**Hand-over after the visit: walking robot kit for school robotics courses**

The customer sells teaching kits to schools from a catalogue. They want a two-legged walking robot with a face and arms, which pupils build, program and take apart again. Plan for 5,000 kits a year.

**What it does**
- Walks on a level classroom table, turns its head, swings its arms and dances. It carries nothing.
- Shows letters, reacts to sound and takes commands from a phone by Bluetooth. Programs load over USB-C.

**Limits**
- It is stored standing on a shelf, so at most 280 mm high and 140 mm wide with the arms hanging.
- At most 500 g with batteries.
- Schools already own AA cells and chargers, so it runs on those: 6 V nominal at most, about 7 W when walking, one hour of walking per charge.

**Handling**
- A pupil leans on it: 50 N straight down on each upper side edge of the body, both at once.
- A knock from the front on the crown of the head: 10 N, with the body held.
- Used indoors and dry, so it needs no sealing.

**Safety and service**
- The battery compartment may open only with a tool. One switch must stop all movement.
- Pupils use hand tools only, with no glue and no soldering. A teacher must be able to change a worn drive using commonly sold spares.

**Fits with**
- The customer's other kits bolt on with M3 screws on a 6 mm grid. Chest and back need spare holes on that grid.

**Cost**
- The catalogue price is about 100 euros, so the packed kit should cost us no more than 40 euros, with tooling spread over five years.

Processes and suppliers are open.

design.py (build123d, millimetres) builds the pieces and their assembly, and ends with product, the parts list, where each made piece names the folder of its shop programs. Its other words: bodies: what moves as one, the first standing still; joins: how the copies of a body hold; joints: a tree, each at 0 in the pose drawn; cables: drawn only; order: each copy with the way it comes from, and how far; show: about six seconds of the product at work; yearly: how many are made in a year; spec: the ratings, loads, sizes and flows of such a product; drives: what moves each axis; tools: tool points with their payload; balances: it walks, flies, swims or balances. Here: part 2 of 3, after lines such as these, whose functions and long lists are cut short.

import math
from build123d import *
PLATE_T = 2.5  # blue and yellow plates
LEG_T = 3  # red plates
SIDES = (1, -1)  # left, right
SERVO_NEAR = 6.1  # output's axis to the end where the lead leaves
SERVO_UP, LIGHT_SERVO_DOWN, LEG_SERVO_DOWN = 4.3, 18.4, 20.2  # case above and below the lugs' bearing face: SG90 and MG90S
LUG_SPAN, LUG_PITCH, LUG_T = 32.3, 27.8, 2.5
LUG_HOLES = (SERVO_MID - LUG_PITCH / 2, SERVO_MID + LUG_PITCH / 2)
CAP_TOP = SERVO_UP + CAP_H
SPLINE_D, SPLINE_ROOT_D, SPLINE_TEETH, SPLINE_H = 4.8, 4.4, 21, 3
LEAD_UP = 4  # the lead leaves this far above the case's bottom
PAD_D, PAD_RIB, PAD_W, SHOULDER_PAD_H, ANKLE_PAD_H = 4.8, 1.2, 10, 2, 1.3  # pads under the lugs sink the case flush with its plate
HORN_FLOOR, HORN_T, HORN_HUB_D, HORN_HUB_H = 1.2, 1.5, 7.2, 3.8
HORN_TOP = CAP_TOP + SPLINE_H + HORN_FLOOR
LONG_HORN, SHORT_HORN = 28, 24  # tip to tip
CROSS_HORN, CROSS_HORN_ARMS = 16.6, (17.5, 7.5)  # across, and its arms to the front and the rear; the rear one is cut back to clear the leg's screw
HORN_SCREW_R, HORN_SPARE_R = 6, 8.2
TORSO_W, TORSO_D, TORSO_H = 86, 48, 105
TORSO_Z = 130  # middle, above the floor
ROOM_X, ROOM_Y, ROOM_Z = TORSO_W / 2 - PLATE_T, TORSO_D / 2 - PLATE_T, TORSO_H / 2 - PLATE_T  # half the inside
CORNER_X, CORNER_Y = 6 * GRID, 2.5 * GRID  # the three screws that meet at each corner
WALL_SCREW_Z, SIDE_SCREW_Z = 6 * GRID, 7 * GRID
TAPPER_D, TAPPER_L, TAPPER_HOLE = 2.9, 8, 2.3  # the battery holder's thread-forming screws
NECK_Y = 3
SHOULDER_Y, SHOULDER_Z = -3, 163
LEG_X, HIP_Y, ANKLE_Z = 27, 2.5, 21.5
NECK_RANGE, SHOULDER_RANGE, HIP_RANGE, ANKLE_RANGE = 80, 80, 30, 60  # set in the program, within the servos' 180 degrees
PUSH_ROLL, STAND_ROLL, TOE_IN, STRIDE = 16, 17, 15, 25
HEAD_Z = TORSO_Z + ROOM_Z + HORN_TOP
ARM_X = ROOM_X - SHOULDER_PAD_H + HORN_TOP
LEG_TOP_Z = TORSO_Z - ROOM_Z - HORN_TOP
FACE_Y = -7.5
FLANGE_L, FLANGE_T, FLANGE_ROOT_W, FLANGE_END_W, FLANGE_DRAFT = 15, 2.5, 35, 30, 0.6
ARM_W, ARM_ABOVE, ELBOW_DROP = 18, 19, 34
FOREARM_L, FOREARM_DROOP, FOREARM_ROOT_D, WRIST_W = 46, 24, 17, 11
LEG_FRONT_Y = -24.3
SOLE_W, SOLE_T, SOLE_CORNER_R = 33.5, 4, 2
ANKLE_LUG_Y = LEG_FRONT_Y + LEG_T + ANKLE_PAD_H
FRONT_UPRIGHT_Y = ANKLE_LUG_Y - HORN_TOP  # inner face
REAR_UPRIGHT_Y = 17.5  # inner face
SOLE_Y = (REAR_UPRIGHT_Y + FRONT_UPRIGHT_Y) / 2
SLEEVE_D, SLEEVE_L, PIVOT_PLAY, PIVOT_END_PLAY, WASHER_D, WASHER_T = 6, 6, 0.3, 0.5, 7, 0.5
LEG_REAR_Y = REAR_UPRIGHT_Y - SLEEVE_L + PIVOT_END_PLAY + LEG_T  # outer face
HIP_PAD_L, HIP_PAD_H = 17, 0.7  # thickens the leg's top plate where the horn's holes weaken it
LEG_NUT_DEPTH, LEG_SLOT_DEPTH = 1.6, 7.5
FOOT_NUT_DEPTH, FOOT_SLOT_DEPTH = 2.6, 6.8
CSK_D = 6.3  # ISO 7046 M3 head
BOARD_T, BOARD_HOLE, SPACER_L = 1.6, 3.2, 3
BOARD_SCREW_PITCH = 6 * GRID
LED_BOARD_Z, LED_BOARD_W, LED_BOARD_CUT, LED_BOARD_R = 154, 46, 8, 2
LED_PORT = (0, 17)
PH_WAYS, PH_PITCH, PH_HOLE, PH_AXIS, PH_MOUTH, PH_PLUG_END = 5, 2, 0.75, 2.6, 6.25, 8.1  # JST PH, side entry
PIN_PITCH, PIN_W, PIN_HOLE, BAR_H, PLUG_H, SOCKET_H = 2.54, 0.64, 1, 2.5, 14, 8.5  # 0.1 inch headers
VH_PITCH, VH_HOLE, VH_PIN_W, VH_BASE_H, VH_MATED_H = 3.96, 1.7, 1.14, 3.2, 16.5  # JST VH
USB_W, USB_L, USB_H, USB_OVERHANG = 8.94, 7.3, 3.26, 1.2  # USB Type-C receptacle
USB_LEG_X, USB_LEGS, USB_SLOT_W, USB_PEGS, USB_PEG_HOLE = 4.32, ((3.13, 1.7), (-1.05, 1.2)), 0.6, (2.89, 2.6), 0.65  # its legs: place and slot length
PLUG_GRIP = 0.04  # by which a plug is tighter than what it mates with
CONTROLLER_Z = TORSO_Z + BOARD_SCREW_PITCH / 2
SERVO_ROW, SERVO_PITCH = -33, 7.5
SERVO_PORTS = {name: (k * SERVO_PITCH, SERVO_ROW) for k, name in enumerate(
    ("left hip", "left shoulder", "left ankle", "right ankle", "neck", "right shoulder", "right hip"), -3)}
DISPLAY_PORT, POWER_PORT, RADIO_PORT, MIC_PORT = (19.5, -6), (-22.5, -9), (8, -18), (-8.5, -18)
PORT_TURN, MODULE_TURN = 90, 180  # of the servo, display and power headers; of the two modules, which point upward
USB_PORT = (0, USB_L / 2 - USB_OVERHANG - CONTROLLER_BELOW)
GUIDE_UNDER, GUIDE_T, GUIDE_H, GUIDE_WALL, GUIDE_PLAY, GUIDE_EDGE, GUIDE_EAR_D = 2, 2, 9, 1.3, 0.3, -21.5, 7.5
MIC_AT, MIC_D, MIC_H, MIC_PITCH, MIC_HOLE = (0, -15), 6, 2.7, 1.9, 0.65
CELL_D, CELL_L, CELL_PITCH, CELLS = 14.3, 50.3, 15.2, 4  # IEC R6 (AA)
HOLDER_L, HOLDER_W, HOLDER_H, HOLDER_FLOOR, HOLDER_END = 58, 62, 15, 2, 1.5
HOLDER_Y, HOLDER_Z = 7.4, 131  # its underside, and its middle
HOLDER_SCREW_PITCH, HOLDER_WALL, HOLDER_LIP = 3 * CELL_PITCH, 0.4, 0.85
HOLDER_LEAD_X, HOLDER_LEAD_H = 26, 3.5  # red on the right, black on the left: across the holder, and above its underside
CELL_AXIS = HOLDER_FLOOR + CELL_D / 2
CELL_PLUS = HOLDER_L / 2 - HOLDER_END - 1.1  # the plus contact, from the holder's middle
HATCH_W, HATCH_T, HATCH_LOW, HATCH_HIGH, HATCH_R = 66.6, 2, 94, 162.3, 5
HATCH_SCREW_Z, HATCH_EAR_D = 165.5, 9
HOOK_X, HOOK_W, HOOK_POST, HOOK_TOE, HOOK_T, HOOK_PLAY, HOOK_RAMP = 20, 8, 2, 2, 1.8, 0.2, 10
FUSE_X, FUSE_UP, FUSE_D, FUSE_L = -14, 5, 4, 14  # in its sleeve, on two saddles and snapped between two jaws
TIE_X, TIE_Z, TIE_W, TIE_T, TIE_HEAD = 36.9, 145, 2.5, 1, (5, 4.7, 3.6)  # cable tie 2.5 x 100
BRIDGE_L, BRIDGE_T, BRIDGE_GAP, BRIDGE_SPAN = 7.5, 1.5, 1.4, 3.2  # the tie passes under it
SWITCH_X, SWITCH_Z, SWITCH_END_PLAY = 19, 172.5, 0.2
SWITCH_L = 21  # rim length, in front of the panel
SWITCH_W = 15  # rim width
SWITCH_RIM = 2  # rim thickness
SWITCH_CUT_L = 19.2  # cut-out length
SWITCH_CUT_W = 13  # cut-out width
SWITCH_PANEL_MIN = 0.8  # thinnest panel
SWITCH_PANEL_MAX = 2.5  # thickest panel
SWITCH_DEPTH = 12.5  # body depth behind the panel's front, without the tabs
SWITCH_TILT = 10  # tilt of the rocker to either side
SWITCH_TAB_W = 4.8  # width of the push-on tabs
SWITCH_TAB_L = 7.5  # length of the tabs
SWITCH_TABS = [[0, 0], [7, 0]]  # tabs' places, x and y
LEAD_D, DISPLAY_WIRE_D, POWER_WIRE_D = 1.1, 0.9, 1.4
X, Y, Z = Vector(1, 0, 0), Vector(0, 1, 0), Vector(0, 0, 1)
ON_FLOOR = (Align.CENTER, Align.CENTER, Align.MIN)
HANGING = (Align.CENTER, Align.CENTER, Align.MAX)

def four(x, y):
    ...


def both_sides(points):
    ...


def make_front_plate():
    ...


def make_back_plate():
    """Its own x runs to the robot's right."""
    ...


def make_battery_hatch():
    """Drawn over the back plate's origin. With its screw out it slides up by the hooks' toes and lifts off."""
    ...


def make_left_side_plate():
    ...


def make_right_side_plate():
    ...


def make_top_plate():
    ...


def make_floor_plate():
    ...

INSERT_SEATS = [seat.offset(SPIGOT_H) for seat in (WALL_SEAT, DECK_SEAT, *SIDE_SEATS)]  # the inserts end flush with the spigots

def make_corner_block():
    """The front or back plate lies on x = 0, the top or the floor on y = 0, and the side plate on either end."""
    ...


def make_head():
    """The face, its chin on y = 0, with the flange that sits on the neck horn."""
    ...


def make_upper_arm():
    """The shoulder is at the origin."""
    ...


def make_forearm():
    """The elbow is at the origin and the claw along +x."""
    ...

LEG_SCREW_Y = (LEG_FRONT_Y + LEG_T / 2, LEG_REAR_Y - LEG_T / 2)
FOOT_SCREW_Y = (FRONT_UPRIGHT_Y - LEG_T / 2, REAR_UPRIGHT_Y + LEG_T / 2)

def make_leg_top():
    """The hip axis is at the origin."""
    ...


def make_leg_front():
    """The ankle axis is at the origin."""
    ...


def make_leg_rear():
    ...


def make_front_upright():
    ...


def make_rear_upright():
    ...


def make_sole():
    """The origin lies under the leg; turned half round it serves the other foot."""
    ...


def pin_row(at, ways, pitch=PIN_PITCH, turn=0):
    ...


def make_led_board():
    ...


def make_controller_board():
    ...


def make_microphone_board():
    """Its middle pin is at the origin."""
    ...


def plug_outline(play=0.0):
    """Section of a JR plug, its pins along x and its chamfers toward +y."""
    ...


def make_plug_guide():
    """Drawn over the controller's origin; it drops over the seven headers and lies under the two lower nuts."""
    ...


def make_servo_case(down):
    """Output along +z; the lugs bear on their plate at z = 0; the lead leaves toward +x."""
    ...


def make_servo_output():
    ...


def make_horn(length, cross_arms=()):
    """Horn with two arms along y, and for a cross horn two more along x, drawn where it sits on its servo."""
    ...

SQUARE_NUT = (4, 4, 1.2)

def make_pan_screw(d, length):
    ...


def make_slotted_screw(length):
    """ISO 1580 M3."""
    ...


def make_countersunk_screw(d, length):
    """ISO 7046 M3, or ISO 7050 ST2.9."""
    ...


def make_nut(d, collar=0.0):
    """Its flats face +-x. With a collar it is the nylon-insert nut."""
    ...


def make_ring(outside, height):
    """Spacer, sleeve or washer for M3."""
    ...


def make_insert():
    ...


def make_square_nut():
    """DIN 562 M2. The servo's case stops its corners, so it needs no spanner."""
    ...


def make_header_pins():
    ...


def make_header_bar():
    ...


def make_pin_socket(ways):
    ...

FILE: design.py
def make_servo_plug():
    with BuildPart() as plug:
        extrude(Plane.XY.offset(BAR_H) * plug_outline(), amount=PLUG_H)
        with Locations((0, 0, BAR_H)):
            with Locations(*pin_row((0, 0), 3)):
                Box(PIN_W - PLUG_GRIP, PIN_W - PLUG_GRIP, 6.5, align=ON_FLOOR, mode=Mode.SUBTRACT)
                with Locations((0, 0, PLUG_H)):
                    Hole(0.8, 3)
    return plug.part


def make_display_header():
    """JST S5B-PH-K, its mouth toward -y."""
    with BuildPart() as header:
        with Locations((0, 1.35, 0)):
            Box(11.9, 1.35 + PH_MOUTH, 4.8, align=(Align.CENTER, Align.MAX, Align.MIN))
        with Locations((0, -PH_MOUTH, PH_AXIS)):
            Box(10.3, 10, 3.4, mode=Mode.SUBTRACT)
            with Locations((0, 0, 2)):
                Box(4, 8, 2, mode=Mode.SUBTRACT)  # keyway
        with Locations(*pin_row((0, 0), PH_WAYS, PH_PITCH)):
            Box(0.5, 0.5, 2.6, align=HANGING)
    return header.part


def make_display_plug():
    """JST PHR-5."""
    with BuildPart() as plug:
        with Locations((0, -PH_MOUTH, PH_AXIS)):
            Box(10.3 + PLUG_GRIP, 5, 3.4 + PLUG_GRIP, align=(Align.CENTER, Align.MIN, Align.CENTER))
            Box(11.6, PH_PLUG_END - PH_MOUTH, 4.2, align=(Align.CENTER, Align.MAX, Align.CENTER))
            with Locations((0, 0, 1.8)):
                Box(3.8, 3.5, 0.6, align=(Align.CENTER, Align.MIN, Align.CENTER))  # key
        with Locations(*[Location((x, -PH_PLUG_END, PH_AXIS), (90, 0, 0)) for x, _ in pin_row((0, 0), PH_WAYS, PH_PITCH)]):
            Hole(0.65, 2)
    return plug.part


def make_power_header():
    """JST B2P-VH."""
    with BuildPart() as header:
        with Locations((0, -1.4)):
            Box(7.9, 6.8, VH_BASE_H, align=ON_FLOOR)
        with BuildSketch(Plane.YZ):  # the wall that keys the plug, with the ramp for its latch
            Polygon((2, 0), (3.2, 0), (3.2, 7.6), (3.7, 7.6), (2.9, 9.4), (2, 9.4), align=None)
        extrude(amount=5.5 / 2, both=True)
        with Locations(*[(*p, -3) for p in pin_row((0, 0), 2, VH_PITCH)]):
            Box(VH_PIN_W, VH_PIN_W, 13.9, align=ON_FLOOR)
    return header.part


def make_power_plug():
    """JST VHR-2N."""
    with BuildPart() as plug:
        with Locations((0, -1.45, VH_BASE_H)):
            Box(7.9, 6.7, VH_MATED_H - VH_BASE_H, align=ON_FLOOR)
        with BuildSketch(Plane.YZ):  # the latch, with its hook below and its thumb lever above
            Polygon((1.5, 10.4), (3.9, 10.4), (3.9, 7.5), (3.3, 7.5), (3.9, 5.8), (4.9, 5.8), (4.9, 11.2), (5.7, 16), (4.5, 16), (3.9, 11.2), (1.5, 11.2), align=None)
        extrude(amount=4.5 / 2, both=True)
        with Locations(*pin_row((0, 0), 2, VH_PITCH)):
            Box(VH_PIN_W - PLUG_GRIP, VH_PIN_W - PLUG_GRIP, 11.4, align=ON_FLOOR, mode=Mode.SUBTRACT)
            with Locations((0, 0, VH_MATED_H)):
                Hole(1.1, 3)
    return plug.part


def make_usb_socket():
    """USB Type-C receptacle, its mouth toward -y."""
    mouth = Plane((0, -USB_L / 2, USB_H / 2), x_dir=(1, 0, 0), z_dir=(0, 1, 0))
    with BuildPart() as socket:
        with BuildSketch(mouth):
            RectangleRounded(USB_W, USB_H, 1.3)
        extrude(amount=USB_L)
        with BuildSketch(mouth):
            SlotOverall(8.34, 2.56)
        extrude(amount=6.2, mode=Mode.SUBTRACT)
        with BuildSketch(mouth.offset(1.75)):  # the tongue
            Rectangle(6.7, 0.7)
        extrude(amount=5)
        for y, length in USB_LEGS:
            with Locations(*[(*p, USB_H / 2) for p in both_sides([(USB_LEG_X, y)])]):
                Box(0.28, length - 0.4, USB_H / 2 + 1, align=HANGING)
    return socket.part


def make_radio_module():
    """Bluetooth Low Energy module on its carrier; its pins point down from z = 0."""
    with BuildPart() as module:
        Box(4 * PIN_PITCH, PIN_PITCH, BAR_H, align=ON_FLOOR)
        with Locations(*pin_row((0, 0), 4)):
            Box(PIN_W, PIN_W, 6, align=HANGING)
        with Locations((0, -11.5, BAR_H)):
            Box(15, 27, 1.2, align=ON_FLOOR)
            with Locations((0, -2.5, 1.2)):
                Box(13, 19.6, 0.8, align=ON_FLOOR)
                with Locations((0, 2, 0.8)):
                    Box(5, 6, 1, align=ON_FLOOR)
    return module.part


def make_microphone():
    with BuildPart() as capsule:
        Cylinder(MIC_D / 2, MIC_H, align=ON_FLOOR)
        fillet(capsule.edges().group_by(Axis.Z)[-1], 0.25)
        with Locations((0, 0, MIC_H)):
            Hole(2.2, 0.1)
        with Locations(*pin_row((0, 0), 2, MIC_PITCH)):
            Cylinder(0.25, 2.4, align=HANGING)
    return capsule.part


# ================================================================ bought: supply
CELL_PLACES = [((k - (CELLS - 1) / 2) * CELL_PITCH, (1, -1)[k % 2]) for k in range(CELLS)]  # across the holder, and the way the plus end points


def make_battery_holder():
    """Its underside is on z = 0; the cells lie along x and the leads leave at +x."""
    with BuildPart() as tray:
        with BuildSketch():
            RectangleRounded(HOLDER_L, HOLDER_W, 1)
        extrude(amount=HOLDER_H)
        with Locations((0, 0, HOLDER_FLOOR)):
            Box(HOLDER_L - 2 * HOLDER_END, CELL_PITCH * CELLS - HOLDER_WALL, HOLDER_H, align=ON_FLOOR, mode=Mode.SUBTRACT)
            with GridLocations(0, HOLDER_SCREW_PITCH, 1, 2):
                CounterSinkHole(3.2 / 2, CSK_D / 2, HOLDER_FLOOR, counter_sink_angle=90)
        with Locations((0, 0, HOLDER_H)):  # room for fingers
            Box(HOLDER_L / 2, 2 * HOLDER_W, 9, mode=Mode.SUBTRACT)
        with BuildSketch(Plane.YZ):  # thin walls between the cells, whose lips close a little over them
            with Locations(*[((k - CELLS / 2) * CELL_PITCH, 0) for k in range(CELLS + 1)]):
                half = [(HOLDER_WALL / 2, 0), (HOLDER_WALL / 2, CELL_AXIS + 1), (HOLDER_LIP, CELL_AXIS + 3.1), (HOLDER_WALL / 2, CELL_AXIS + 4.4)]
                Polygon(*half, *[(-y, z) for y, z in reversed(half)], align=None)
        extrude(amount=HOLDER_L / 4 - 1, both=True)
        with Locations(*[Location((HOLDER_L / 2, s * HOLDER_LEAD_X, HOLDER_LEAD_H), (0, 90, 0)) for s in SIDES]):
            Hole(0.9, HOLDER_END)
    return tray.part


def make_battery_contacts():
    wall = HOLDER_L / 2 - HOLDER_END
    free = wall + CELL_PLUS - CELL_L
    with BuildPart() as spring:
        with BuildSketch(Plane.XZ):
            Polygon((4, 0), (4.6, 0), (2.6, free), (2, free), align=None)
        revolve()
    with BuildPart() as contacts:
        with Locations(*[(s * (wall - 0.2), y, CELL_AXIS) for y, _ in CELL_PLACES for s in SIDES]):
            Box(0.4, 11, 10)
        with Locations(*[Location((way * CELL_PLUS, y, CELL_AXIS), (0, 90 * way, 0)) for y, way in CELL_PLACES]):
            Cylinder(2.3, 0.8, align=ON_FLOOR)
        with Locations(*[Location((-way * (wall - 0.3), y, CELL_AXIS), (0, 90 * way, 0)) for y, way in CELL_PLACES]):
            add(spring.part)
    return contacts.part


def make_cell():
    with BuildPart() as cell:
        Cylinder(CELL_D / 2, CELL_L - 1.2, align=ON_FLOOR)
        chamfer(cell.edges().filter_by(GeomType.CIRCLE), 0.4)
        Cylinder(5.1 / 2, CELL_L, align=ON_FLOOR)
    return cell.part


def make_fuse():
    """Axial fuse, soldered into the red lead and shrunk into a sleeve; it lies along z."""
    with BuildPart() as fuse:
        Cylinder(FUSE_D / 2, FUSE_L)
        chamfer(fuse.edges().filter_by(GeomType.CIRCLE), 1)
    return fuse.part


def make_cable_tie():
    """Closed round the bridge and the two wires, which run along z; the bridge's underside is on y = 0."""
    with BuildPart() as tie:
        with BuildSketch(mode=Mode.PRIVATE) as bundle:
            Rectangle(2 * POWER_WIRE_D, BRIDGE_T + POWER_WIRE_D, align=(Align.CENTER, Align.MAX))
            fillet(bundle.vertices().group_by(Axis.Y)[0], 0.6)
        with BuildSketch():
            offset(bundle.sketch, TIE_T)
            add(bundle.sketch, mode=Mode.SUBTRACT)
        extrude(amount=TIE_W / 2, both=True)
        with Locations(Location((0, -BRIDGE_T - POWER_WIRE_D - TIE_T / 2), (90, 0, 0))):
            Box(*TIE_HEAD, align=ON_FLOOR)
    return tie.part


def make_switch_housing():
    with BuildPart() as housing:
        with Locations((0, 0, SWITCH_RIM / 2)):
            Box(SWITCH_L, SWITCH_W, SWITCH_RIM)
        fillet(housing.edges().filter_by(Axis.Z), 1)
        chamfer(housing.faces().sort_by(Axis.Z)[-1].edges(), 0.5)
        with Locations((0, 0, -SWITCH_DEPTH / 2)):
            Box(SWITCH_CUT_L - 0.3, SWITCH_CUT_W - 0.3, SWITCH_DEPTH)
        with BuildSketch(Plane.XZ):  # snap wedges at both ends; their slopes take every panel thickness
            end = SWITCH_CUT_L / 2 - 0.2
            Polygon((end, -SWITCH_PANEL_MIN), (end + 0.75, -SWITCH_PANEL_MAX - 0.4), (end, -SWITCH_DEPTH * 0.65), align=None)
            mirror(about=Plane.YZ)
        extrude(amount=SWITCH_CUT_W * 0.22, both=True)
        with Locations((0, 0, -2.5 - SWITCH_L / 10)):  # well for the rocker
            Box(SWITCH_CUT_L - 2.3, SWITCH_CUT_W - 1.7, SWITCH_L, align=(Align.CENTER, Align.CENTER, Align.MIN), mode=Mode.SUBTRACT)
        with Locations(Location((0, 0, SWITCH_RIM / 2), (90, 0, 0))):
            Cylinder(0.65, SWITCH_CUT_W - 0.8, mode=Mode.SUBTRACT)  # the rocker's pivots snap in here
        with Locations(*[(x, y, -SWITCH_DEPTH - SWITCH_TAB_L / 2) for x, y in SWITCH_TABS]):
            Box(0.8, SWITCH_TAB_W, SWITCH_TAB_L)
        with Locations(*[Location((x, y, -SWITCH_DEPTH - SWITCH_TAB_L * 0.6), (0, 90, 0)) for x, y in SWITCH_TABS]):
            Cylinder(SWITCH_TAB_W / 7, 2, mode=Mode.SUBTRACT)
    return housing.part


def make_switch_rocker():
    r, slope = SWITCH_CUT_L / 2 - 1.3, math.tan(math.radians(SWITCH_TILT))
    top = SWITCH_RIM / 2 + 0.3  # height of the V's bottom above the pivot
    with BuildPart() as level:
        with BuildSketch(Plane.XZ):
            Circle(r)
            Polygon((0, top), (r, top + r * slope), (r, -2), (-r, -2), (-r, top + r * slope), align=None, mode=Mode.INTERSECT)
        extrude(amount=SWITCH_CUT_W / 2 - 1, both=True)
        with Locations(Location((0, 0, 0), (90, 0, 0))):
            Cylinder(0.6, SWITCH_CUT_W - 0.9)
        with BuildSketch(Plane(Location((0.55 * r, 0, top + 0.55 * r * slope), (0, -SWITCH_TILT, 0)))):
            Rectangle(r * 0.4, 0.6)  # I: on
        extrude(amount=-0.2, mode=Mode.SUBTRACT)
        with BuildSketch(Plane(Location((-0.55 * r, 0, top + 0.55 * r * slope), (0, SWITCH_TILT, 0)))):
            Circle(r * 0.2)  # O: off
            Circle(r * 0.2 - 0.5, mode=Mode.SUBTRACT)
        extrude(amount=-0.2, mode=Mode.SUBTRACT)
    with BuildPart() as rocker:
        with Locations(Location((0, 0, SWITCH_RIM / 2), (0, -SWITCH_TILT, 0))):
            add(level.part)
    return rocker.part


# ================================================================ where everything sits
FLIP = Rot(180, 0, 0)


def frame(origin, x, z):
    return Plane(origin, x_dir=x, z_dir=z).location


def upright(x, y, z, facing):
    """A plate that stands with its own y up and its outer face toward `facing`."""
    return frame((x, y, z), Z.cross(facing), facing)


FRONT, BACK = upright(0, -ROOM_Y, TORSO_Z, -Y), upright(0, ROOM_Y, TORSO_Z, Y)
SIDE = [upright(s * ROOM_X, 0, TORSO_Z, X * s) for s in SIDES]
TOP, FLOOR = frame((0, 0, TORSO_Z + ROOM_Z), X, Z), frame((0, 0, TORSO_Z - ROOM_Z), X, -Z)
CORNERS = [(sx, sy, sz) for sx in SIDES for sy in SIDES for sz in SIDES]
BLOCKS = [frame((sx * CORNER_X, sy * ROOM_Y, TORSO_Z + sz * ROOM_Z), Y * -sy, X * (sy * sz)) for sx, sy, sz in CORNERS]

# The seven joints: the servo's case, the turn of its horn, the thickness under the lug screws' heads, and that of the plate on the horn.
JOINTS = {"neck": (frame((0, NECK_Y, TORSO_Z + ROOM_Z), Y, Z), 0, PLATE_T, FLANGE_T)}
HANDS = dict(zip(("left", "right"), SIDES))
for hand, s in HANDS.items():
    JOINTS[f"{hand} shoulder"] = (frame((s * (ROOM_X - SHOULDER_PAD_H), SHOULDER_Y, SHOULDER_Z), Z, X * s), 90, PLATE_T + SHOULDER_PAD_H, PLATE_T)
for hand, s in HANDS.items():
    JOINTS[f"{hand} hip"] = (frame((s * LEG_X, HIP_Y, TORSO_Z - ROOM_Z), X * s, -Z), 90 * s, PLATE_T, LEG_T + HIP_PAD_H)
for hand, s in HANDS.items():
    JOINTS[f"{hand} ankle"] = (frame((s * LEG_X, ANKLE_LUG_Y, ANKLE_Z), -Z, -Y), 90, LEG_T + ANKLE_PAD_H, LEG_T)
CASES = [case for case, *_ in JOINTS.values()]
HORNS = [case * Rot(0, 0, turn) for case, turn, *_ in JOINTS.values()]
LUG_SCREWS = [case * Pos(x, 0, grip) for case, _, grip, _ in JOINTS.values() for x in LUG_HOLES]
LUG_NUTS = [case * Pos(x, 0, -LUG_T) * FLIP for case in CASES for x in LUG_HOLES]
HORN_SCREWS = [horn * Pos(0, s * HORN_SCREW_R, HORN_TOP - HORN_T) * FLIP for horn in HORNS for s in SIDES]
SHORT_SCREWED, LONG_SCREWED = (1, 4, 5), (2, 3, 6, 7)  # the joints, counted from 1, by the length of their horn screws
HORN_NUTS = [horn * Pos(0, s * HORN_SCREW_R, HORN_TOP + joint[3]) for horn, joint in zip(HORNS, JOINTS.values()) for s in SIDES]

UPPER_ARMS = [upright(s * ARM_X, SHOULDER_Y, SHOULDER_Z, X * s) for s in SIDES]
CLAW_WAY = Vector(0, -math.cos(math.radians(FOREARM_DROOP)), -math.sin(math.radians(FOREARM_DROOP)))
FOREARMS = [frame((s * (ARM_X + 1.5 * PLATE_T) + PLATE_T / 2, SHOULDER_Y, SHOULDER_Z - ELBOW_DROP), CLAW_WAY, -X) for s in SIDES]
ELBOW_HOLES = [arm * Pos(0, s * HORN_SCREW_R - ELBOW_DROP) for arm in UPPER_ARMS for s in SIDES]

LEG_FRONTS = [upright(s * LEG_X, LEG_FRONT_Y + LEG_T, ANKLE_Z, -Y) for s in SIDES]
LEG_REARS = [upright(s * LEG_X, LEG_REAR_Y - LEG_T, ANKLE_Z, Y) for s in SIDES]
REAR_UPRIGHTS = [upright(s * LEG_X, REAR_UPRIGHT_Y, ANKLE_Z, Y) for s in SIDES]

LED_BOARD = upright(0, -TORSO_D / 2 - SPACER_L, LED_BOARD_Z, -Y)
CONTROLLER = upright(0, SPACER_L - ROOM_Y, CONTROLLER_Z, Y)
PARTS_SIDE = CONTROLLER * Pos(0, 0, BOARD_T)
SERVO_SEATS = {name: PARTS_SIDE * Location(at, PORT_TURN) for name, at in SERVO_PORTS.items()}
DISPLAY_ENDS = [LED_BOARD * Pos(*LED_PORT) * Rot(0, 180, 0), PARTS_SIDE * Location(DISPLAY_PORT, PORT_TURN)]
POWER_SEAT = PARTS_SIDE * Location(POWER_PORT, PORT_TURN)
RADIO_SEAT, MIC_SEAT = [PARTS_SIDE * Location(at, MODULE_TURN) for at in (RADIO_PORT, MIC_PORT)]
MIC_BOARD = MIC_SEAT * Pos(0, 0, SOCKET_H + BAR_H)
HEADERS = [*SERVO_SEATS.values(), MIC_BOARD * FLIP]
BOARD_SCREWS = [(s * BOARD_SCREW_PITCH / 2, CONTROLLER_Z + up * BOARD_SCREW_PITCH / 2) for up in SIDES for s in SIDES]  # x, z; the upper pair first
HOLDER = frame((0, HOLDER_Y, HOLDER_Z), Z, Y)
HATCH_SEAT = upright(0, TORSO_D / 2, HATCH_SCREW_Z, Y)
FUSE_Y = ROOM_Y - FUSE_UP
SWITCH = frame((SWITCH_X, TORSO_D / 2, SWITCH_Z), X, Y)

if __name__ == "__main__":
    block, upper_arm, forearm = make_corner_block(), make_upper_arm(), make_forearm()
    leg_top, leg_front, leg_rear = make_leg_top(), make_leg_front(), make_leg_rear()
    front_upright, rear_upright, sole = make_front_upright(), make_rear_upright(), make_sole()
    light_case, leg_case, servo_output = make_servo_case(LIGHT_SERVO_DOWN), make_servo_case(LEG_SERVO_DOWN), make_servo_output()
    long_horn, short_horn, cross_horn = make_horn(LONG_HORN), make_horn(SHORT_HORN), make_horn(CROSS_HORN, CROSS_HORN_ARMS)
    block_insert, plate_screw, leg_screw, pivot_screw = make_insert(), make_pan_screw(3, 6), make_pan_screw(3, 10), make_pan_screw(3, 14)
    lug_screw, centre_screw, pin_screw, short_pin_screw = make_pan_screw(2, 10), make_pan_screw(2, 4), make_pan_screw(1.6, 10), make_pan_screw(1.6, 8)
    sole_screw, holder_screw = make_countersunk_screw(3, 10), make_countersunk_screw(TAPPER_D, TAPPER_L)
    upper_board_screw, lower_board_screw = make_slotted_screw(16), make_slotted_screw(16)
    nut, lock_nut, lug_nut, pin_nut = make_nut(3), make_nut(3, collar=1.6), make_square_nut(), make_nut(1.6)
    spacer, sleeve, washer, cell = make_ring(6, SPACER_L), make_ring(SLEEVE_D, SLEEVE_L), make_ring(WASHER_D, WASHER_T), make_cell()
    header_bar, header_pins = make_header_bar(), make_header_pins()
    servo_plug, display_header, display_plug = make_servo_plug(), make_display_header(), make_display_plug()
    assembly = Compound(children=[
        FLOOR * make_floor_plate(),  # Floor plate-1
        SIDE[0] * make_left_side_plate(),  # Left side plate-1
        SIDE[1] * make_right_side_plate(),  # Right side plate-1
        TOP * make_top_plate(),  # Top plate-1
        FRONT * make_front_plate(),  # Front plate-1
        BACK * make_back_plate(),  # Back plate-1
        *[place * block for place in BLOCKS],  # Corner block
        *[place * seat.location * block_insert for place in BLOCKS for seat in INSERT_SEATS],  # Block insert
        *[side * Pos(*p, PLATE_T) * plate_screw for side in SIDE for p in four(CORNER_Y, SIDE_SCREW_Z)],  # Plate screw
        *[deck * Pos(*p, PLATE_T) * plate_screw for deck in (FLOOR, TOP) for p in four(CORNER_X, CORNER_Y)],  # Plate screw
        *[wall * Pos(*p, PLATE_T) * plate_screw for wall in (FRONT, BACK) for p in four(CORNER_X, WALL_SCREW_Z)],  # Plate screw
        *[place * light_case for place in CASES[:3]],  # Light servo case
        *[place * servo_output for place in HORNS[:3]],  # Light servo output
        *[place * long_horn for place in HORNS[:3]],  # White horn
        *[place * leg_case for place in CASES[3:]],  # Leg servo case
        *[place * servo_output for place in HORNS[3:]],  # Leg servo output
        *[place * cross_horn for place in HORNS[3:5]],  # Hip horn
        *[place * short_horn for place in HORNS[5:]],  # Ankle horn
        *[place * lug_screw for place in LUG_SCREWS],  # Lug screw
        *[place * lug_nut for place in LUG_NUTS],  # Lug nut
        *[place * Pos(0, 0, HORN_TOP) * centre_screw for place in HORNS],  # Horn centre screw
        *[place * short_pin_screw for n in SHORT_SCREWED for place in HORN_SCREWS[2 * n - 2:2 * n]],  # Short horn screw
        *[place * pin_screw for n in LONG_SCREWED for place in HORN_SCREWS[2 * n - 2:2 * n]],  # Small screw
        *[hole * FLIP * pin_screw for hole in ELBOW_HOLES],  # Small screw
        *[place * pin_nut for place in HORN_NUTS + [hole * Pos(0, 0, 2 * PLATE_T) for hole in ELBOW_HOLES]],  # Small nut
        upright(0, FACE_Y + PLATE_T, HEAD_Z, -Y) * make_head(),  # Head-1
        *[place * upper_arm for place in UPPER_ARMS],  # Upper arm
        *[place * forearm for place in FOREARMS],  # Forearm
        *[Pos(s * LEG_X, HIP_Y, LEG_TOP_Z - LEG_T) * leg_top for s in SIDES],  # Leg top
        *[place * leg_front for place in LEG_FRONTS],  # Leg front
        *[place * leg_rear for place in LEG_REARS],  # Leg rear
        *[Pos(s * LEG_X, y, LEG_TOP_Z) * leg_screw for s in SIDES for y in LEG_SCREW_Y],  # Leg screw
        *[Pos(s * LEG_X, y, LEG_TOP_Z - LEG_T - LEG_NUT_DEPTH) * FLIP * nut for s in SIDES for y in LEG_SCREW_Y],  # Nut
        *[upright(s * LEG_X, FRONT_UPRIGHT_Y, ANKLE_Z, -Y) * front_upright for s in SIDES],  # Front upright
        *[place * rear_upright for place in REAR_UPRIGHTS],  # Rear upright
        *[Pos(s * LEG_X, SOLE_Y) * Rot(0, 0, 90 - 90 * s) * sole for s in SIDES],  # Sole
        *[Pos(s * LEG_X, y) * FLIP * sole_screw for s in SIDES for y in FOOT_SCREW_Y],  # Sole screw
        *[Pos(s * LEG_X, y, SOLE_T + FOOT_NUT_DEPTH) * nut for s in SIDES for y in FOOT_SCREW_Y],  # Nut
        *[place * Pos(0, 0, LEG_T) * pivot_screw for place in REAR_UPRIGHTS],  # Pivot screw
        *[place * FLIP * sleeve for place in REAR_UPRIGHTS],  # Pivot sleeve
        *[place * FLIP * Pos(0, 0, SLEEVE_L) * washer for place in REAR_UPRIGHTS],  # Pivot washer
        *[place * FLIP * Pos(0, 0, SLEEVE_L + WASHER_T) * lock_nut for place in REAR_UPRIGHTS],  # Pivot lock nut
        LED_BOARD * make_led_board(),  # LED board-1
        CONTROLLER * make_controller_board(),  # Controller board-1
        *[upright(x, -TORSO_D / 2 - SPACER_L - BOARD_T, z, -Y) * Rot(0, 0, 40) * upper_board_screw for x, z in BOARD_SCREWS[:2]],  # Upper board screw
        *[upright(x, -TORSO_D / 2, z, -Y) * Rot(0, 0, 40) * lower_board_screw for x, z in BOARD_SCREWS[2:]],  # Lower board screw
        *[upright(x, -TORSO_D / 2, z, -Y) * spacer for x, z in BOARD_SCREWS[:2]],  # Spacer
        *[upright(x, -ROOM_Y, z, Y) * spacer for x, z in BOARD_SCREWS],  # Spacer
        PARTS_SIDE * make_plug_guide(),  # Plug guide-1
        *[upright(x, SPACER_L + BOARD_T - ROOM_Y, z, Y) * nut for x, z in BOARD_SCREWS[:2]],  # Nut
        *[upright(x, SPACER_L + BOARD_T - ROOM_Y + GUIDE_UNDER + GUIDE_T, z, Y) * nut for x, z in BOARD_SCREWS[2:]],  # Nut
        *[place * header_bar for place in HEADERS],  # Header bar
        *[place * header_pins for place in HEADERS],  # Header pins
        *[seat * servo_plug for seat in SERVO_SEATS.values()],  # Servo plug
        *[place * display_header for place in DISPLAY_ENDS],  # Display header
        *[place * display_plug for place in DISPLAY_ENDS],  # Display plug
        POWER_SEAT * make_power_header(),  # Power header-1
        POWER_SEAT * make_power_plug(),  # Power plug-1
        PARTS_SIDE * Pos(*USB_PORT) * make_usb_socket(),  # USB socket-1
        RADIO_SEAT * make_pin_socket(4),  # Radio socket-1
        RADIO_SEAT * Pos(0, 0, SOCKET_H) * make_radio_module(),  # Radio module-1
        MIC_SEAT * make_pin_socket(3),  # Microphone socket-1
        MIC_BOARD * make_microphone_board(),  # Microphone board-1
        MIC_BOARD * Pos(*MIC_AT, BOARD_T) * make_microphone(),  # Microphone-1
        HOLDER * make_battery_holder(),  # Battery holder-1
        HOLDER * make_battery_contacts(),  # Battery contacts-1
        *[HOLDER * Pos(way * (CELL_PLUS - CELL_L), y, CELL_AXIS) * Rot(0, 90 * way, 0) * cell for y, way in CELL_PLACES],  # Cell
        *[HOLDER * Pos(0, s * HOLDER_SCREW_PITCH / 2, HOLDER_FLOOR) * holder_screw for s in SIDES],  # Holder screw
        BACK * Pos(0, 0, PLATE_T) * make_battery_hatch(),  # Battery hatch-1
        HATCH_SEAT * make_insert(),  # Insert-1
        HATCH_SEAT * Pos(0, 0, HATCH_T) * make_pan_screw(3, 6),  # Hatch screw-1
        frame((FUSE_X, FUSE_Y, SWITCH_Z), Y, X) * make_fuse(),  # Fuse-1
        Pos(TIE_X, ROOM_Y - BRIDGE_GAP, TIE_Z) * make_cable_tie(),  # Cable tie-1
        SWITCH * make_switch_housing(),  # Power switch-1
        SWITCH * make_switch_rocker(),  # Switch rocker-1
    ])


# ================================================================ the product
def copies(piece, *numbers):
    return [f"{piece}-{n}" for n in numbers]


def pair(piece, n):
    """The nth two copies of a piece."""
    return copies(piece, 2 * n - 1, 2 * n)


def servo(n):
    """Case, output and horn of the nth joint."""
    kind, k = ("Light", n) if n <= 3 else ("Leg", n - 3)
    horn = [*copies("White horn", 1, 2, 3), *copies("Hip horn", 1, 2), *copies("Ankle horn", 1, 2)][n - 1]
    return f"{kind} servo case-{k}", f"{kind} servo output-{k}", horn


def horn_screws(n):
    return pair("Short horn screw", SHORT_SCREWED.index(n) + 1) if n in SHORT_SCREWED else pair("Small screw", LONG_SCREWED.index(n) + 1)


def on_servo(n):
    return [servo(n)[0], *pair("Lug screw", n), *pair("Lug nut", n)]


def on_output(n):
    return [*servo(n)[1:], f"Horn centre screw-{n}", *horn_screws(n), *pair("Small nut", n)]


def output_way(n):
    return Plane(CASES[n - 1]).z_dir


def put(what, way, travel):
    return {"put": [what] if isinstance(what, str) else what, "from": [round(v) for v in way], "travel": travel}


def fit_servo(n):
    """The screws go through plate and lugs first, and each is turned into its nut as that is offered."""
    way = output_way(n)
    return [put(list(servo(n)[:2]), -way, 25), put(pair("Lug screw", n), way, 15), put(pair("Lug nut", n), -way, 25)]

def fit_horn(n):
    way = output_way(n)
    return [put(servo(n)[2], -way, 15), put(horn_screws(n), -way, 15), put(pair("Small nut", n), way, 10)]


def fit_limb(group, n):
    return [put(f"@{group}", output_way(n), 30), put(f"Horn centre screw-{n}", output_way(n), 80)]


def fit_inserts(n):
    """The four inserts of the nth corner block."""
    return [put(f"Block insert-{4 * n - 3 + k}", Plane(BLOCKS[n - 1] * seat.location).z_dir, 10) for k, seat in enumerate(INSERT_SEATS)]


def group(name, first, *steps):
    return {"group": name, "steps": [{"put": [first]}, *steps]}


bodies = {"torso": ["Floor plate-1"], "head": ["Head-1", *on_output(1)], "rocker": ["Switch rocker-1"]}
for k, hand in enumerate(HANDS, 1):
    bodies[f"{hand} arm"] = [f"Upper arm-{k}", f"Forearm-{k}", *on_output(1 + k), *pair("Small screw", 4 + k), *pair("Small nut", 7 + k)]
    bodies[f"{hand} leg"] = [f"Leg top-{k}", f"Leg front-{k}", f"Leg rear-{k}", *pair("Leg screw", k), *pair("Nut", k), *on_output(3 + k), *on_servo(5 + k)]
    bodies[f"{hand} foot"] = [f"Sole-{k}", f"Front upright-{k}", f"Rear upright-{k}", *pair("Sole screw", k), *pair("Nut", 2 + k), *on_output(5 + k),
                              f"Pivot screw-{k}", f"Pivot sleeve-{k}", f"Pivot washer-{k}", f"Pivot lock nut-{k}"]

# What each joint stands on and moves, its axis and its range. The toes meet if both hips turn inward by over 28 degrees, which the program avoids.
AXES = {"neck": ("torso", "head", Z, NECK_RANGE)}
for hand in HANDS:
    AXES[f"{hand} shoulder"] = ("torso", f"{hand} arm", X, SHOULDER_RANGE)
    AXES[f"{hand} hip"] = ("torso", f"{hand} leg", Z, HIP_RANGE)
    AXES[f"{hand} ankle"] = (f"{hand} leg", f"{hand} foot", Y, ANKLE_RANGE)
joints = [{"name": name, "type": "hinge", "on": AXES[name][0], "moves": AXES[name][1], "at": list((case * Pos(0, 0, CAP_TOP)).position),
           "axis": list(AXES[name][2]), "range": [-AXES[name][3], AXES[name][3]]} for name, case in zip(JOINTS, CASES)]
joints.append({"name": "power", "type": "hinge", "on": "torso", "moves": "rocker", "at": list((SWITCH * Pos(0, 0, SWITCH_RIM / 2)).position),
               "axis": list(Plane(SWITCH).y_dir), "range": [0, 2 * SWITCH_TILT], "holds_by": ["Power switch-1", "Switch rocker-1"]})

# Peak is the servo's stall torque at 4.8 V; a third of it is the steady rating.
drives = [{"joint": name, "by": list(servo(n)[:2]), "brake": False, **({"rated": 0.05, "peak": 0.15, "speed": 500} if n <= 3 else {"rated": 0.06, "peak": 0.18, "speed": 600})}
          for n, name in enumerate(JOINTS, 1)]

order = [{"put": ["Floor plate-1"]}, *fit_servo(4), *fit_servo(5)]
for k, (hand, s) in enumerate(HANDS.items(), 1):
    corner = range(4 * k - 3, 4 * k + 1)
    order += [*[group(f"corner {n}", f"Corner block-{n}", *fit_inserts(n)) for n in corner],
              group(f"{hand} side", f"{hand.title()} side plate-1", *[put(f"@corner {n}", X * -s, 20) for n in corner], put(copies("Plate screw", *corner), X * s, 12), *fit_servo(1 + k)),
              put(f"@{hand} side", Z, 30)]
order += [
    put(copies("Plate screw", *range(9, 13)), -Z, 12),
    group("top", "Top plate-1", *fit_servo(1)), put("@top", Z, 30), put(copies("Plate screw", *range(13, 17)), Z, 12),
    group("display", "LED board-1", put("Display header-1", Y, 10), {"put": ["Display plug-1"], "path": [[0, 0, -5.5], [0, 15, 0]]}),
    group("microphone", "Microphone board-1", put(["Header bar-8", "Header pins-8"], -Y, 10), put("Microphone-1", Y, 10)),
    group("controller", "Controller board-1", put([*copies("Header bar", *range(1, 8)), *copies("Header pins", *range(1, 8)), "Display header-2", "Power header-1", "USB socket-1", "Radio socket-1", "Microphone socket-1"], Y, 12)),
    group("front", "Front plate-1", put(copies("Spacer", 1, 2), -Y, 10), put("@display", -Y, 15),
          put(copies("Upper board screw", 1, 2) + copies("Lower board screw", 1, 2), -Y, 22), put(copies("Spacer", *range(3, 7)), Y, 15),
          put("@controller", Y, 20), put("Plug guide-1", Y, 20), put(copies("Nut", *range(9, 13)), Y, 25), put("Display plug-2", -X, 25),
          put("Radio module-1", Y, 15), put("@microphone", Y, 15)),
    put("@front", -Y, 35), put(copies("Plate screw", *range(17, 21)), -Y, 12)]
for k, (hand, s) in enumerate(HANDS.items(), 1):
    order += [
        group(f"{hand} shin", f"Leg front-{k}", *fit_servo(5 + k), put(f"Nut-{2 * k - 1}", -Y, 10)),
        group(f"{hand} toe", f"Front upright-{k}", *fit_horn(5 + k), put(f"Nut-{3 + 2 * k}", -Y, 10)),
        group(f"{hand} heel", f"Rear upright-{k}", put(f"Pivot screw-{k}", Y, 18), put(f"Pivot sleeve-{k}", -Y, 15), put(f"Nut-{4 + 2 * k}", Y, 10)),
        group(f"{hand} calf", f"Leg rear-{k}", put(f"Nut-{2 * k}", Y, 10), put(f"@{hand} heel", Y, 15), put(f"Pivot washer-{k}", -Y, 12), put(f"Pivot lock nut-{k}", -Y, 12)),
        group(f"{hand} leg", f"Leg top-{k}", *fit_horn(3 + k), put(f"@{hand} shin", -Z, 20), put(f"@{hand} calf", -Z, 20), put(pair("Leg screw", k), Z, 15),
              *fit_limb(f"{hand} toe", 5 + k)),
        *fit_limb(f"{hand} leg", 3 + k), put(f"Sole-{k}", -Z, 15), put(pair("Sole screw", k), -Z, 15)]
for k, (hand, s) in enumerate(HANDS.items(), 1):
    order += [group(f"{hand} arm", f"Upper arm-{k}", *fit_horn(1 + k), put(f"Forearm-{k}", X * s, 10), put(pair("Small screw", 4 + k), X * -s, 15), put(pair("Small nut", 7 + k), X * s, 10)),
              *fit_limb(f"{hand} arm", 1 + k)]
order += [
    group("head", "Head-1", *fit_horn(1)), *fit_limb("head", 1),
    put(copies("Servo plug", *range(1, 8)), Y, 45), put("Power plug-1", Y, 45),
    group("back", "Back plate-1", put("Insert-1", Y, 10), put(["Battery holder-1", "Battery contacts-1"], Y, 25), put(copies("Holder screw", 1, 2), Y, 25),
          put(["Power switch-1", "Switch rocker-1"], Y, 30), put("Fuse-1", -Y, 20), {"put": ["Cable tie-1"], "in_place": "tied"}),
    put("@back", Y, 30), put(copies("Plate screw", *range(21, 25)), Y, 12),
    put(copies("Cell", *range(1, CELLS + 1)), Y, 25), {"put": ["Battery hatch-1"], "path": [[0, 0, HOOK_TOE], [0, 15, 0]]}, put("Hatch screw-1", Y, 12)]

T_SLOTS = [f"{plate}-{k}" for plates in (("Leg front", "Leg rear"), ("Front upright", "Rear upright")) for k in (1, 2) for plate in plates]
joins = [
    ["Insert-1", "Back plate-1", "press"],
    *[[f"Block insert-{4 * n - k}", f"Corner block-{n}", "press"] for n in range(1, 9) for k in range(4)],
    *[[f"Nut-{n}", plate, "press"] for n, plate in enumerate(T_SLOTS, 1)],
    *[[f"Header pins-{n}", "Controller board-1", "solder"] for n in range(1, 8)],
    *[[f"Servo plug-{n}", f"Header pins-{n}", "press"] for n in range(1, 8)],
    *[[part, "Controller board-1", "solder"] for part in ("Display header-2", "Power header-1", "USB socket-1", "Radio socket-1", "Microphone socket-1")],
    ["Display header-1", "LED board-1", "solder"], ["Header pins-8", "Microphone board-1", "solder"], ["Microphone-1", "Microphone board-1", "solder"],
    ["Display plug-1", "Display header-1", "press"], ["Display plug-2", "Display header-2", "press"], ["Power plug-1", "Power header-1", "snap"],
    ["Radio module-1", "Radio socket-1", "press"], ["Header pins-8", "Microphone socket-1", "press"], ["Power switch-1", "Back plate-1", "snap"],
    ["Fuse-1", "Back plate-1", "snap"], ["Cable tie-1", "Back plate-1", "tie"],
    *[[f"Cell-{n}", "Battery holder-1", "snap"] for n in range(1, CELLS + 1)]]

# ---------------------------------------------------------------- wiring
PLUG_Y = (PARTS_SIDE * Pos(0, 0, BAR_H + PLUG_H)).position.Y
LANE_Y = PLUG_Y + 3.8  # the leads run in the gap between the plugs and the battery holder
BEND = 3.8


def ribbon(d, colours, stations):
    """One cable for each core. A station is a body, the ribbon's middle, its heading, and the step from core to core."""
    middle = (len(colours) - 1) / 2
    return [{"d": d, "finish": f"{colour} plastic",
             "through": [[body, list(Vector(at) + Vector(step) * (k - middle)), list(Vector(way).normalized())] for body, at, way, step in stations]}
            for k, colour in enumerate(colours)]


def lead_root(name):
    down = LEG_SERVO_DOWN if name.endswith(("hip", "ankle")) else LIGHT_SERVO_DOWN
    return Plane(JOINTS[name][0]).from_local_coords((SERVO_NEAR, 0, LEAD_UP - down))


def servo_lead(name, course):
    """From the servo's case along `course` to its plug on the controller, which it nears from above or below."""
    case, (x, _, z) = Plane(JOINTS[name][0]), SERVO_SEATS[name].position
    down = 1 if course[-1][1][2] > z else -1
    first = case.y_dir * math.copysign(LEAD_D, case.y_dir.dot(Vector(course[0][3])))
    pins, fan = Z * -PIN_PITCH, X * math.copysign(1.3 * LEAD_D, Vector(course[-1][3]).X or -x)
    return ribbon(LEAD_D, ("#f08a24", "#c8281e", "#5a3220"), [
        (AXES[name][0], lead_root(name) - case.x_dir, case.x_dir, first), *course,
        ("torso", (x, LANE_Y, z + down * BEND), Z * -down, pins + fan), ("torso", (x, PLUG_Y, z), -Y, pins), ("torso", (x, PLUG_Y - 2, z), -Y, pins)])


ALONG_X, ALONG_Y = X * LEAD_D, Y * LEAD_D
_, y, z = lead_root("neck")
cables = servo_lead("neck", [
    ("torso", (0, y + 0.5, z), Y, ALONG_X), ("torso", (-5, y + 5.5, z), -X, ALONG_Y), ("torso", (-10, y + 0.5, z), -Y, -ALONG_X),
    ("torso", (-10, LANE_Y + BEND, z), -Y, -ALONG_X), ("torso", (-10, LANE_Y, z - BEND), -Z, -ALONG_X), ("torso", (-SERVO_PITCH, LANE_Y, 138), -Z, -ALONG_X)])
for hand, s in HANDS.items():
    x, y, z = lead_root(f"{hand} shoulder")
    port = SERVO_SEATS[f"{hand} shoulder"].position.X
    cables += servo_lead(f"{hand} shoulder", [
        ("torso", (x, y, z + 0.5), Z, ALONG_Y), ("torso", (x - s * 4.5, y, z + 5), X * -s, ALONG_Y), ("torso", (x - s * 9, y, z + 0.5), -Z, ALONG_Y),
        ("torso", (port, 0.2, 160), (0, 0.5, -1), (X + Y) * 0.9), ("torso", (port, LANE_Y, 150), -Z, ALONG_X), ("torso", (port, LANE_Y, 138), -Z, ALONG_X)])
    x, y, z = lead_root(f"{hand} hip")
    cables += servo_lead(f"{hand} hip", [
        ("torso", (x + s * 0.5, y, z), X * s, ALONG_Y), ("torso", (x + s * 4.1, y, z + 3.6), Z, ALONG_Y), ("torso", (x + s * 0.5, y, z + 7.2), X * -s, ALONG_Y),
        ("torso", (s * 30, y, z + 7.2), X * -s, ALONG_Y)])
# The ankle leads hang slack between the legs, and rise side by side through the floor.
SLACK = {"left": [((18.5, 5, 15.5), (-1, 0.2, 0.9)), ((12.5, 4.5, 23), (-0.6, 0, 1)), ((8, 3.2, 35), (-0.25, 0, 1)), ((1.5, 3.2, 57), (-0.3, 0, 1))],
         "right": [((-18.5, 5, 14.3), (1, 0.2, 0.55)), ((-10, 4.5, 19.8), (1, 0, 0.8)), ((-2.3, 2.5, 33), (0.25, 0, 1)), ((-1.5, 1.8, 55), (-0.03, 0, 1))]}
for hand, s in HANDS.items():
    x, y, z = lead_root(f"{hand} ankle")
    leg, lane = f"{hand} leg", HIP_Y + s * 0.7
    twist = [Vector(math.cos(a), s * math.sin(a), 0) * LEAD_D for a in map(math.radians, (70, 70, 50, 25))]
    cables += servo_lead(f"{hand} ankle", [
        (leg, (x, y, z - 0.3), -Z, ALONG_X), (leg, (x, y + 3.6, z - 3.9), Y, ALONG_X),
        *[(body, at, way, step) for body, (at, way), step in zip((leg, leg, "torso", "torso"), SLACK[hand], twist)],
        ("torso", (-1.8, lane, TORSO_Z - TORSO_H / 2 - 2), Z, ALONG_X), ("torso", (-1.8, lane, TORSO_Z - ROOM_Z + 6), Z, ALONG_X)])

start, end = [(place * Pos(0, -PH_PLUG_END, PH_AXIS)).position for place in DISPLAY_ENDS]
gap_y, across, upward = 0.8 - ROOM_Y, X * -PH_PITCH, Z * PH_PITCH  # between the front plate and the controller, and round the controller's edge
turn_r, wrap_r = 8, (end.Y - gap_y) / 2
cables += ribbon(DISPLAY_WIRE_D, ("#1a1a1a", "#c8281e", "#e8c820", "#2f9e44", "#f0f0f0"), [
    ("torso", start + Z, -Z, across), ("torso", start - Z, -Z, across), ("torso", (0, gap_y, start.Z - 10), -Z, across), ("torso", (0, gap_y, end.Z + turn_r), -Z, across),
    ("torso", (-turn_r, gap_y, end.Z), -X, upward), ("torso", (end.X - 1.5, gap_y, end.Z), -X, upward), ("torso", (end.X - 1.5 - wrap_r, gap_y + wrap_r, end.Z), Y, upward),
    ("torso", end - X * 1.5, X, upward), ("torso", end + X, X, upward)])


def power_wire(colour, *stations):
    return ribbon(POWER_WIRE_D, (colour,), [("torso", at, way, X) for at, way in stations])


def service_loop(pin, side, low):
    """Through the tie, down beside the well, round, and up to the power plug, so that the back plate lifts 60 clear before it is unplugged."""
    plug_x, plug_y, z = (POWER_SEAT * Pos(*pin_row((0, 0), 2, VH_PITCH)[pin], VH_MATED_H)).position
    x, y, lane = TIE_X + side * POWER_WIRE_D / 2, ROOM_Y - BRIDGE_GAP - BRIDGE_T - POWER_WIRE_D / 2, plug_y + 4.5
    loop_r, rise = (y - lane) / 2, TIE_X - side * POWER_WIRE_D
    return [((x, y, TIE_Z + 4), -Z), ((x, y, TIE_Z - 4), -Z), ((x, y, low + loop_r), -Z), ((TIE_X, lane + loop_r, low), -Y), ((rise, lane, low + loop_r), Z),
            ((rise, lane, z - 6), Z), ((rise - 6, lane, z), -X), ((plug_x + 4.5, lane, z), -X), ((plug_x, plug_y, z), -Y), ((plug_x, plug_y - 2, z), -Y)]


x, y, z = HOLDER_LEAD_X, HOLDER_Y + HOLDER_LEAD_H, HOLDER_Z + HOLDER_L / 2
tab_y = TORSO_D / 2 - SWITCH_DEPTH - 0.6 * SWITCH_TAB_L
fuse_in, fuse_out = [Vector(FUSE_X + s * FUSE_L / 2, FUSE_Y, SWITCH_Z) for s in (-1, 1)]
tab_in, tab_out = [Vector(SWITCH_X + along, tab_y, SWITCH_Z) for along, _ in SWITCH_TABS]
cables += power_wire("#c8281e", ((-x, y, z - 1), Z), ((-x, y, z + 0.5), Z), ((-x - 0.5, y + 2.8, z + 7.5), (0, 0.6, 1)), (fuse_in, X), (fuse_in + X, X))
cables += power_wire("#c8281e", (fuse_out - X, X), (fuse_out + X * 3, X), ((6, 12.5, SWITCH_Z), (1, -1.2, 0)), (tab_in - X * 3, X), (tab_in, X))
cables += power_wire("#c8281e", (tab_out, X), (tab_out + X * 5, X), ((38.2, tab_y, SWITCH_Z - 7.2), -Z), ((38.2, tab_y, z + 1), -Z), *service_loop(0, 1, 110))
cables += power_wire("#1a1a1a", ((x, y, z - 1), Z), ((x, y, z + 0.5), Z), ((x + 4.6, y - 2.5, z + 5.5), (1, -0.5, 0)), ((35.6, tab_y, z + 1), -Z), *service_loop(1, -1, 105))


def footstep(stance, turn, toe_in=0):
    """One foot tips down and pushes the body over the other, then folds up clear of the floor; the hips carry it forward, and it is set down."""
    free, s = {"left": "right", "right": "left"}[stance], -HANDS[stance]
    push = {f"{stance} ankle": s * PUSH_ROLL, f"{free} ankle": s * ANKLE_RANGE, **({f"{free} hip": -s * toe_in} if toe_in else {})}
    swing = {"left hip": turn, "right hip": turn, "left shoulder": -2 * turn, "right shoulder": 2 * turn, "neck": -turn}
    return [{"move": push, "seconds": 0.8},
            {"move": {f"{stance} ankle": s * STAND_ROLL, f"{free} ankle": s * STAND_ROLL}, "seconds": 0.4},
            {"move": swing, "seconds": 0.5},
            {"move": {f"{stance} ankle": 0, f"{free} ankle": 0}, "seconds": 0.6}]


def moulded(folder, colour):
    return {"folder": folder, "material": "ABS", "finish": colour}


def screw_thread(d, pitch, length, head=0):
    return [{"male": True, "d": d, "pitch": pitch, "from": [0, 0, -head], "to": [0, 0, -length]}]


def unit(name, material, finish, grams, **more):
    return {"bought": name, "material": material, "finish": finish, "grams": grams, **more}


BLUE, YELLOW, RED, SOLDER_MASK = "#3b78dc plastic", "#fbd80f plastic", "#b5141c plastic", "#9c0c14 plastic"
LIGHT_SERVO, LEG_SERVO = "hobby servo SG90, 9 g, plastic gears, 0.15 N m, 4.8 to 6 V, 0.7 A stall", "hobby servo MG90S, 13 g, metal gears, 0.18 N m, 4.8 to 6 V, 0.8 A stall"
HOLDER_NAME, SWITCH_NAME = "battery holder 4 x AA, 58 x 62 x 15, leads, 6 V", "rectangular rocker switch 21 x 15, cut-out 19.2 x 13, 1-pole, 10 A"
HEADER_NAME = "pin strip, 3 ways at 2.54 mm, 3 A"
OUTPUT_THREAD = [{"male": False, "d": 2, "pitch": 0.4, "from": [0, 0, CAP_TOP + SPLINE_H], "to": [0, 0, CAP_TOP - 1]}]

product = {
    "name": "Walking biped robot kit",
    "yearly": 5000,
    "pieces": {
        "Front plate": moulded("front_plate", BLUE),
        "Back plate": moulded("back_plate", BLUE),
        "Left side plate": moulded("left_side_plate", BLUE),
        "Right side plate": moulded("right_side_plate", BLUE),
        "Top plate": moulded("top_plate", BLUE),
        "Floor plate": moulded("floor_plate", BLUE),
        "Head": moulded("head", YELLOW),
        "Upper arm": moulded("upper_arm", YELLOW),
        "Forearm": moulded("forearm", YELLOW),
        "Leg top": moulded("leg_top", RED),
        "Leg front": moulded("leg_front", RED),
        "Leg rear": moulded("leg_rear", RED),
        "Front upright": moulded("front_upright", RED),
        "Rear upright": moulded("rear_upright", RED),
        "Sole": moulded("sole", RED),
        "Corner block": moulded("corner_block", BLUE),
        "Battery hatch": moulded("battery_hatch", BLUE),
        "Plug guide": moulded("plug_guide", BLUE),
        "LED board": {"folder": "led_board", "material": "FR4", "finish": SOLDER_MASK},
        "Controller board": {"folder": "controller_board", "material": "FR4", "finish": "black plastic"},
        "Microphone board": {"folder": "microphone_board", "material": "FR4", "finish": SOLDER_MASK},
        "Light servo case": unit(LIGHT_SERVO, "pc", "#3428a8 plastic", 8.3),
        "Light servo output": unit(LIGHT_SERVO, "pom", "white plastic", 0.3, threads=OUTPUT_THREAD),
        "White horn": unit("double-arm horn 28 mm, 21-tooth 4.8 mm spline", "pa6", "white plastic", 0.4),
        "Leg servo case": unit(LEG_SERVO, "pa6, glass-filled", "black plastic", 12.3),
        "Leg servo output": unit(LEG_SERVO, "brass", "brass", 0.7, threads=OUTPUT_THREAD),
        "Hip horn": unit("cross horn, 21-tooth 4.8 mm spline", "pa6", "black plastic", 0.45),
        "Ankle horn": unit("double-arm horn 24 mm, 21-tooth 4.8 mm spline", "pa6", "black plastic", 0.35),
        "Insert": {"bought": "INSERT M3x4"},
        "Block insert": {"bought": "INSERT M3x4"},
        "Plate screw": {"bought": "ISO7045 M3x6"},
        "Hatch screw": {"bought": "ISO7045 M3x6"},
        "Leg screw": {"bought": "ISO7045 M3x10"},
        "Pivot screw": {"bought": "ISO7045 M3x14"},
        "Lug screw": {"bought": "ISO7045 M2x10"},
        "Horn centre screw": {"bought": "ISO7045 M2x4"},
        "Small screw": {"bought": "ISO7045 M1.6x10"},
        "Short horn screw": {"bought": "ISO7045 M1.6x8"},
        "Sole screw": unit("countersunk screw ISO 7046 M3 x 10, cross recess", "steel", "zinc steel", 0.55, threads=screw_thread(3, 0.5, 10, head=1.65)),
        "Holder screw": unit("countersunk thread-forming screw 2.9 x 8, cross recess", "steel", "zinc steel", 0.4, threads=screw_thread(TAPPER_D, -1.1, TAPPER_L, head=1.7)),
        "Upper board screw": unit("slotted pan head screw ISO 1580 M3 x 16", "steel", "zinc steel", 1.1, threads=screw_thread(3, 0.5, 16)),
        "Lower board screw": unit("slotted pan head screw ISO 1580 M3 x 16", "steel", "zinc steel", 1.1, threads=screw_thread(3, 0.5, 16)),
        "Nut": {"bought": "ISO4032 M3"},
        "Lug nut": unit("square nut DIN 562 M2", "steel", "zinc steel", 0.12, threads=[{"male": False, "d": 2, "pitch": 0.4, "from": [0, 0, 0], "to": [0, 0, SQUARE_NUT[2]]}]),
        "Small nut": {"bought": "ISO4032 M1.6"},
        "Pivot lock nut": {"bought": "ISO10511 M3"},
        "Pivot sleeve": unit("aluminium round spacer M3 x 6, plain, outside 6", "aluminium", "plain aluminium", 0.33),
        "Pivot washer": {"bought": "ISO7089 M3"},
        "Spacer": unit("round spacer M3 x 3, bore 3.2, outside 6, nylon", "pa6", "natural white nylon", 0.07),
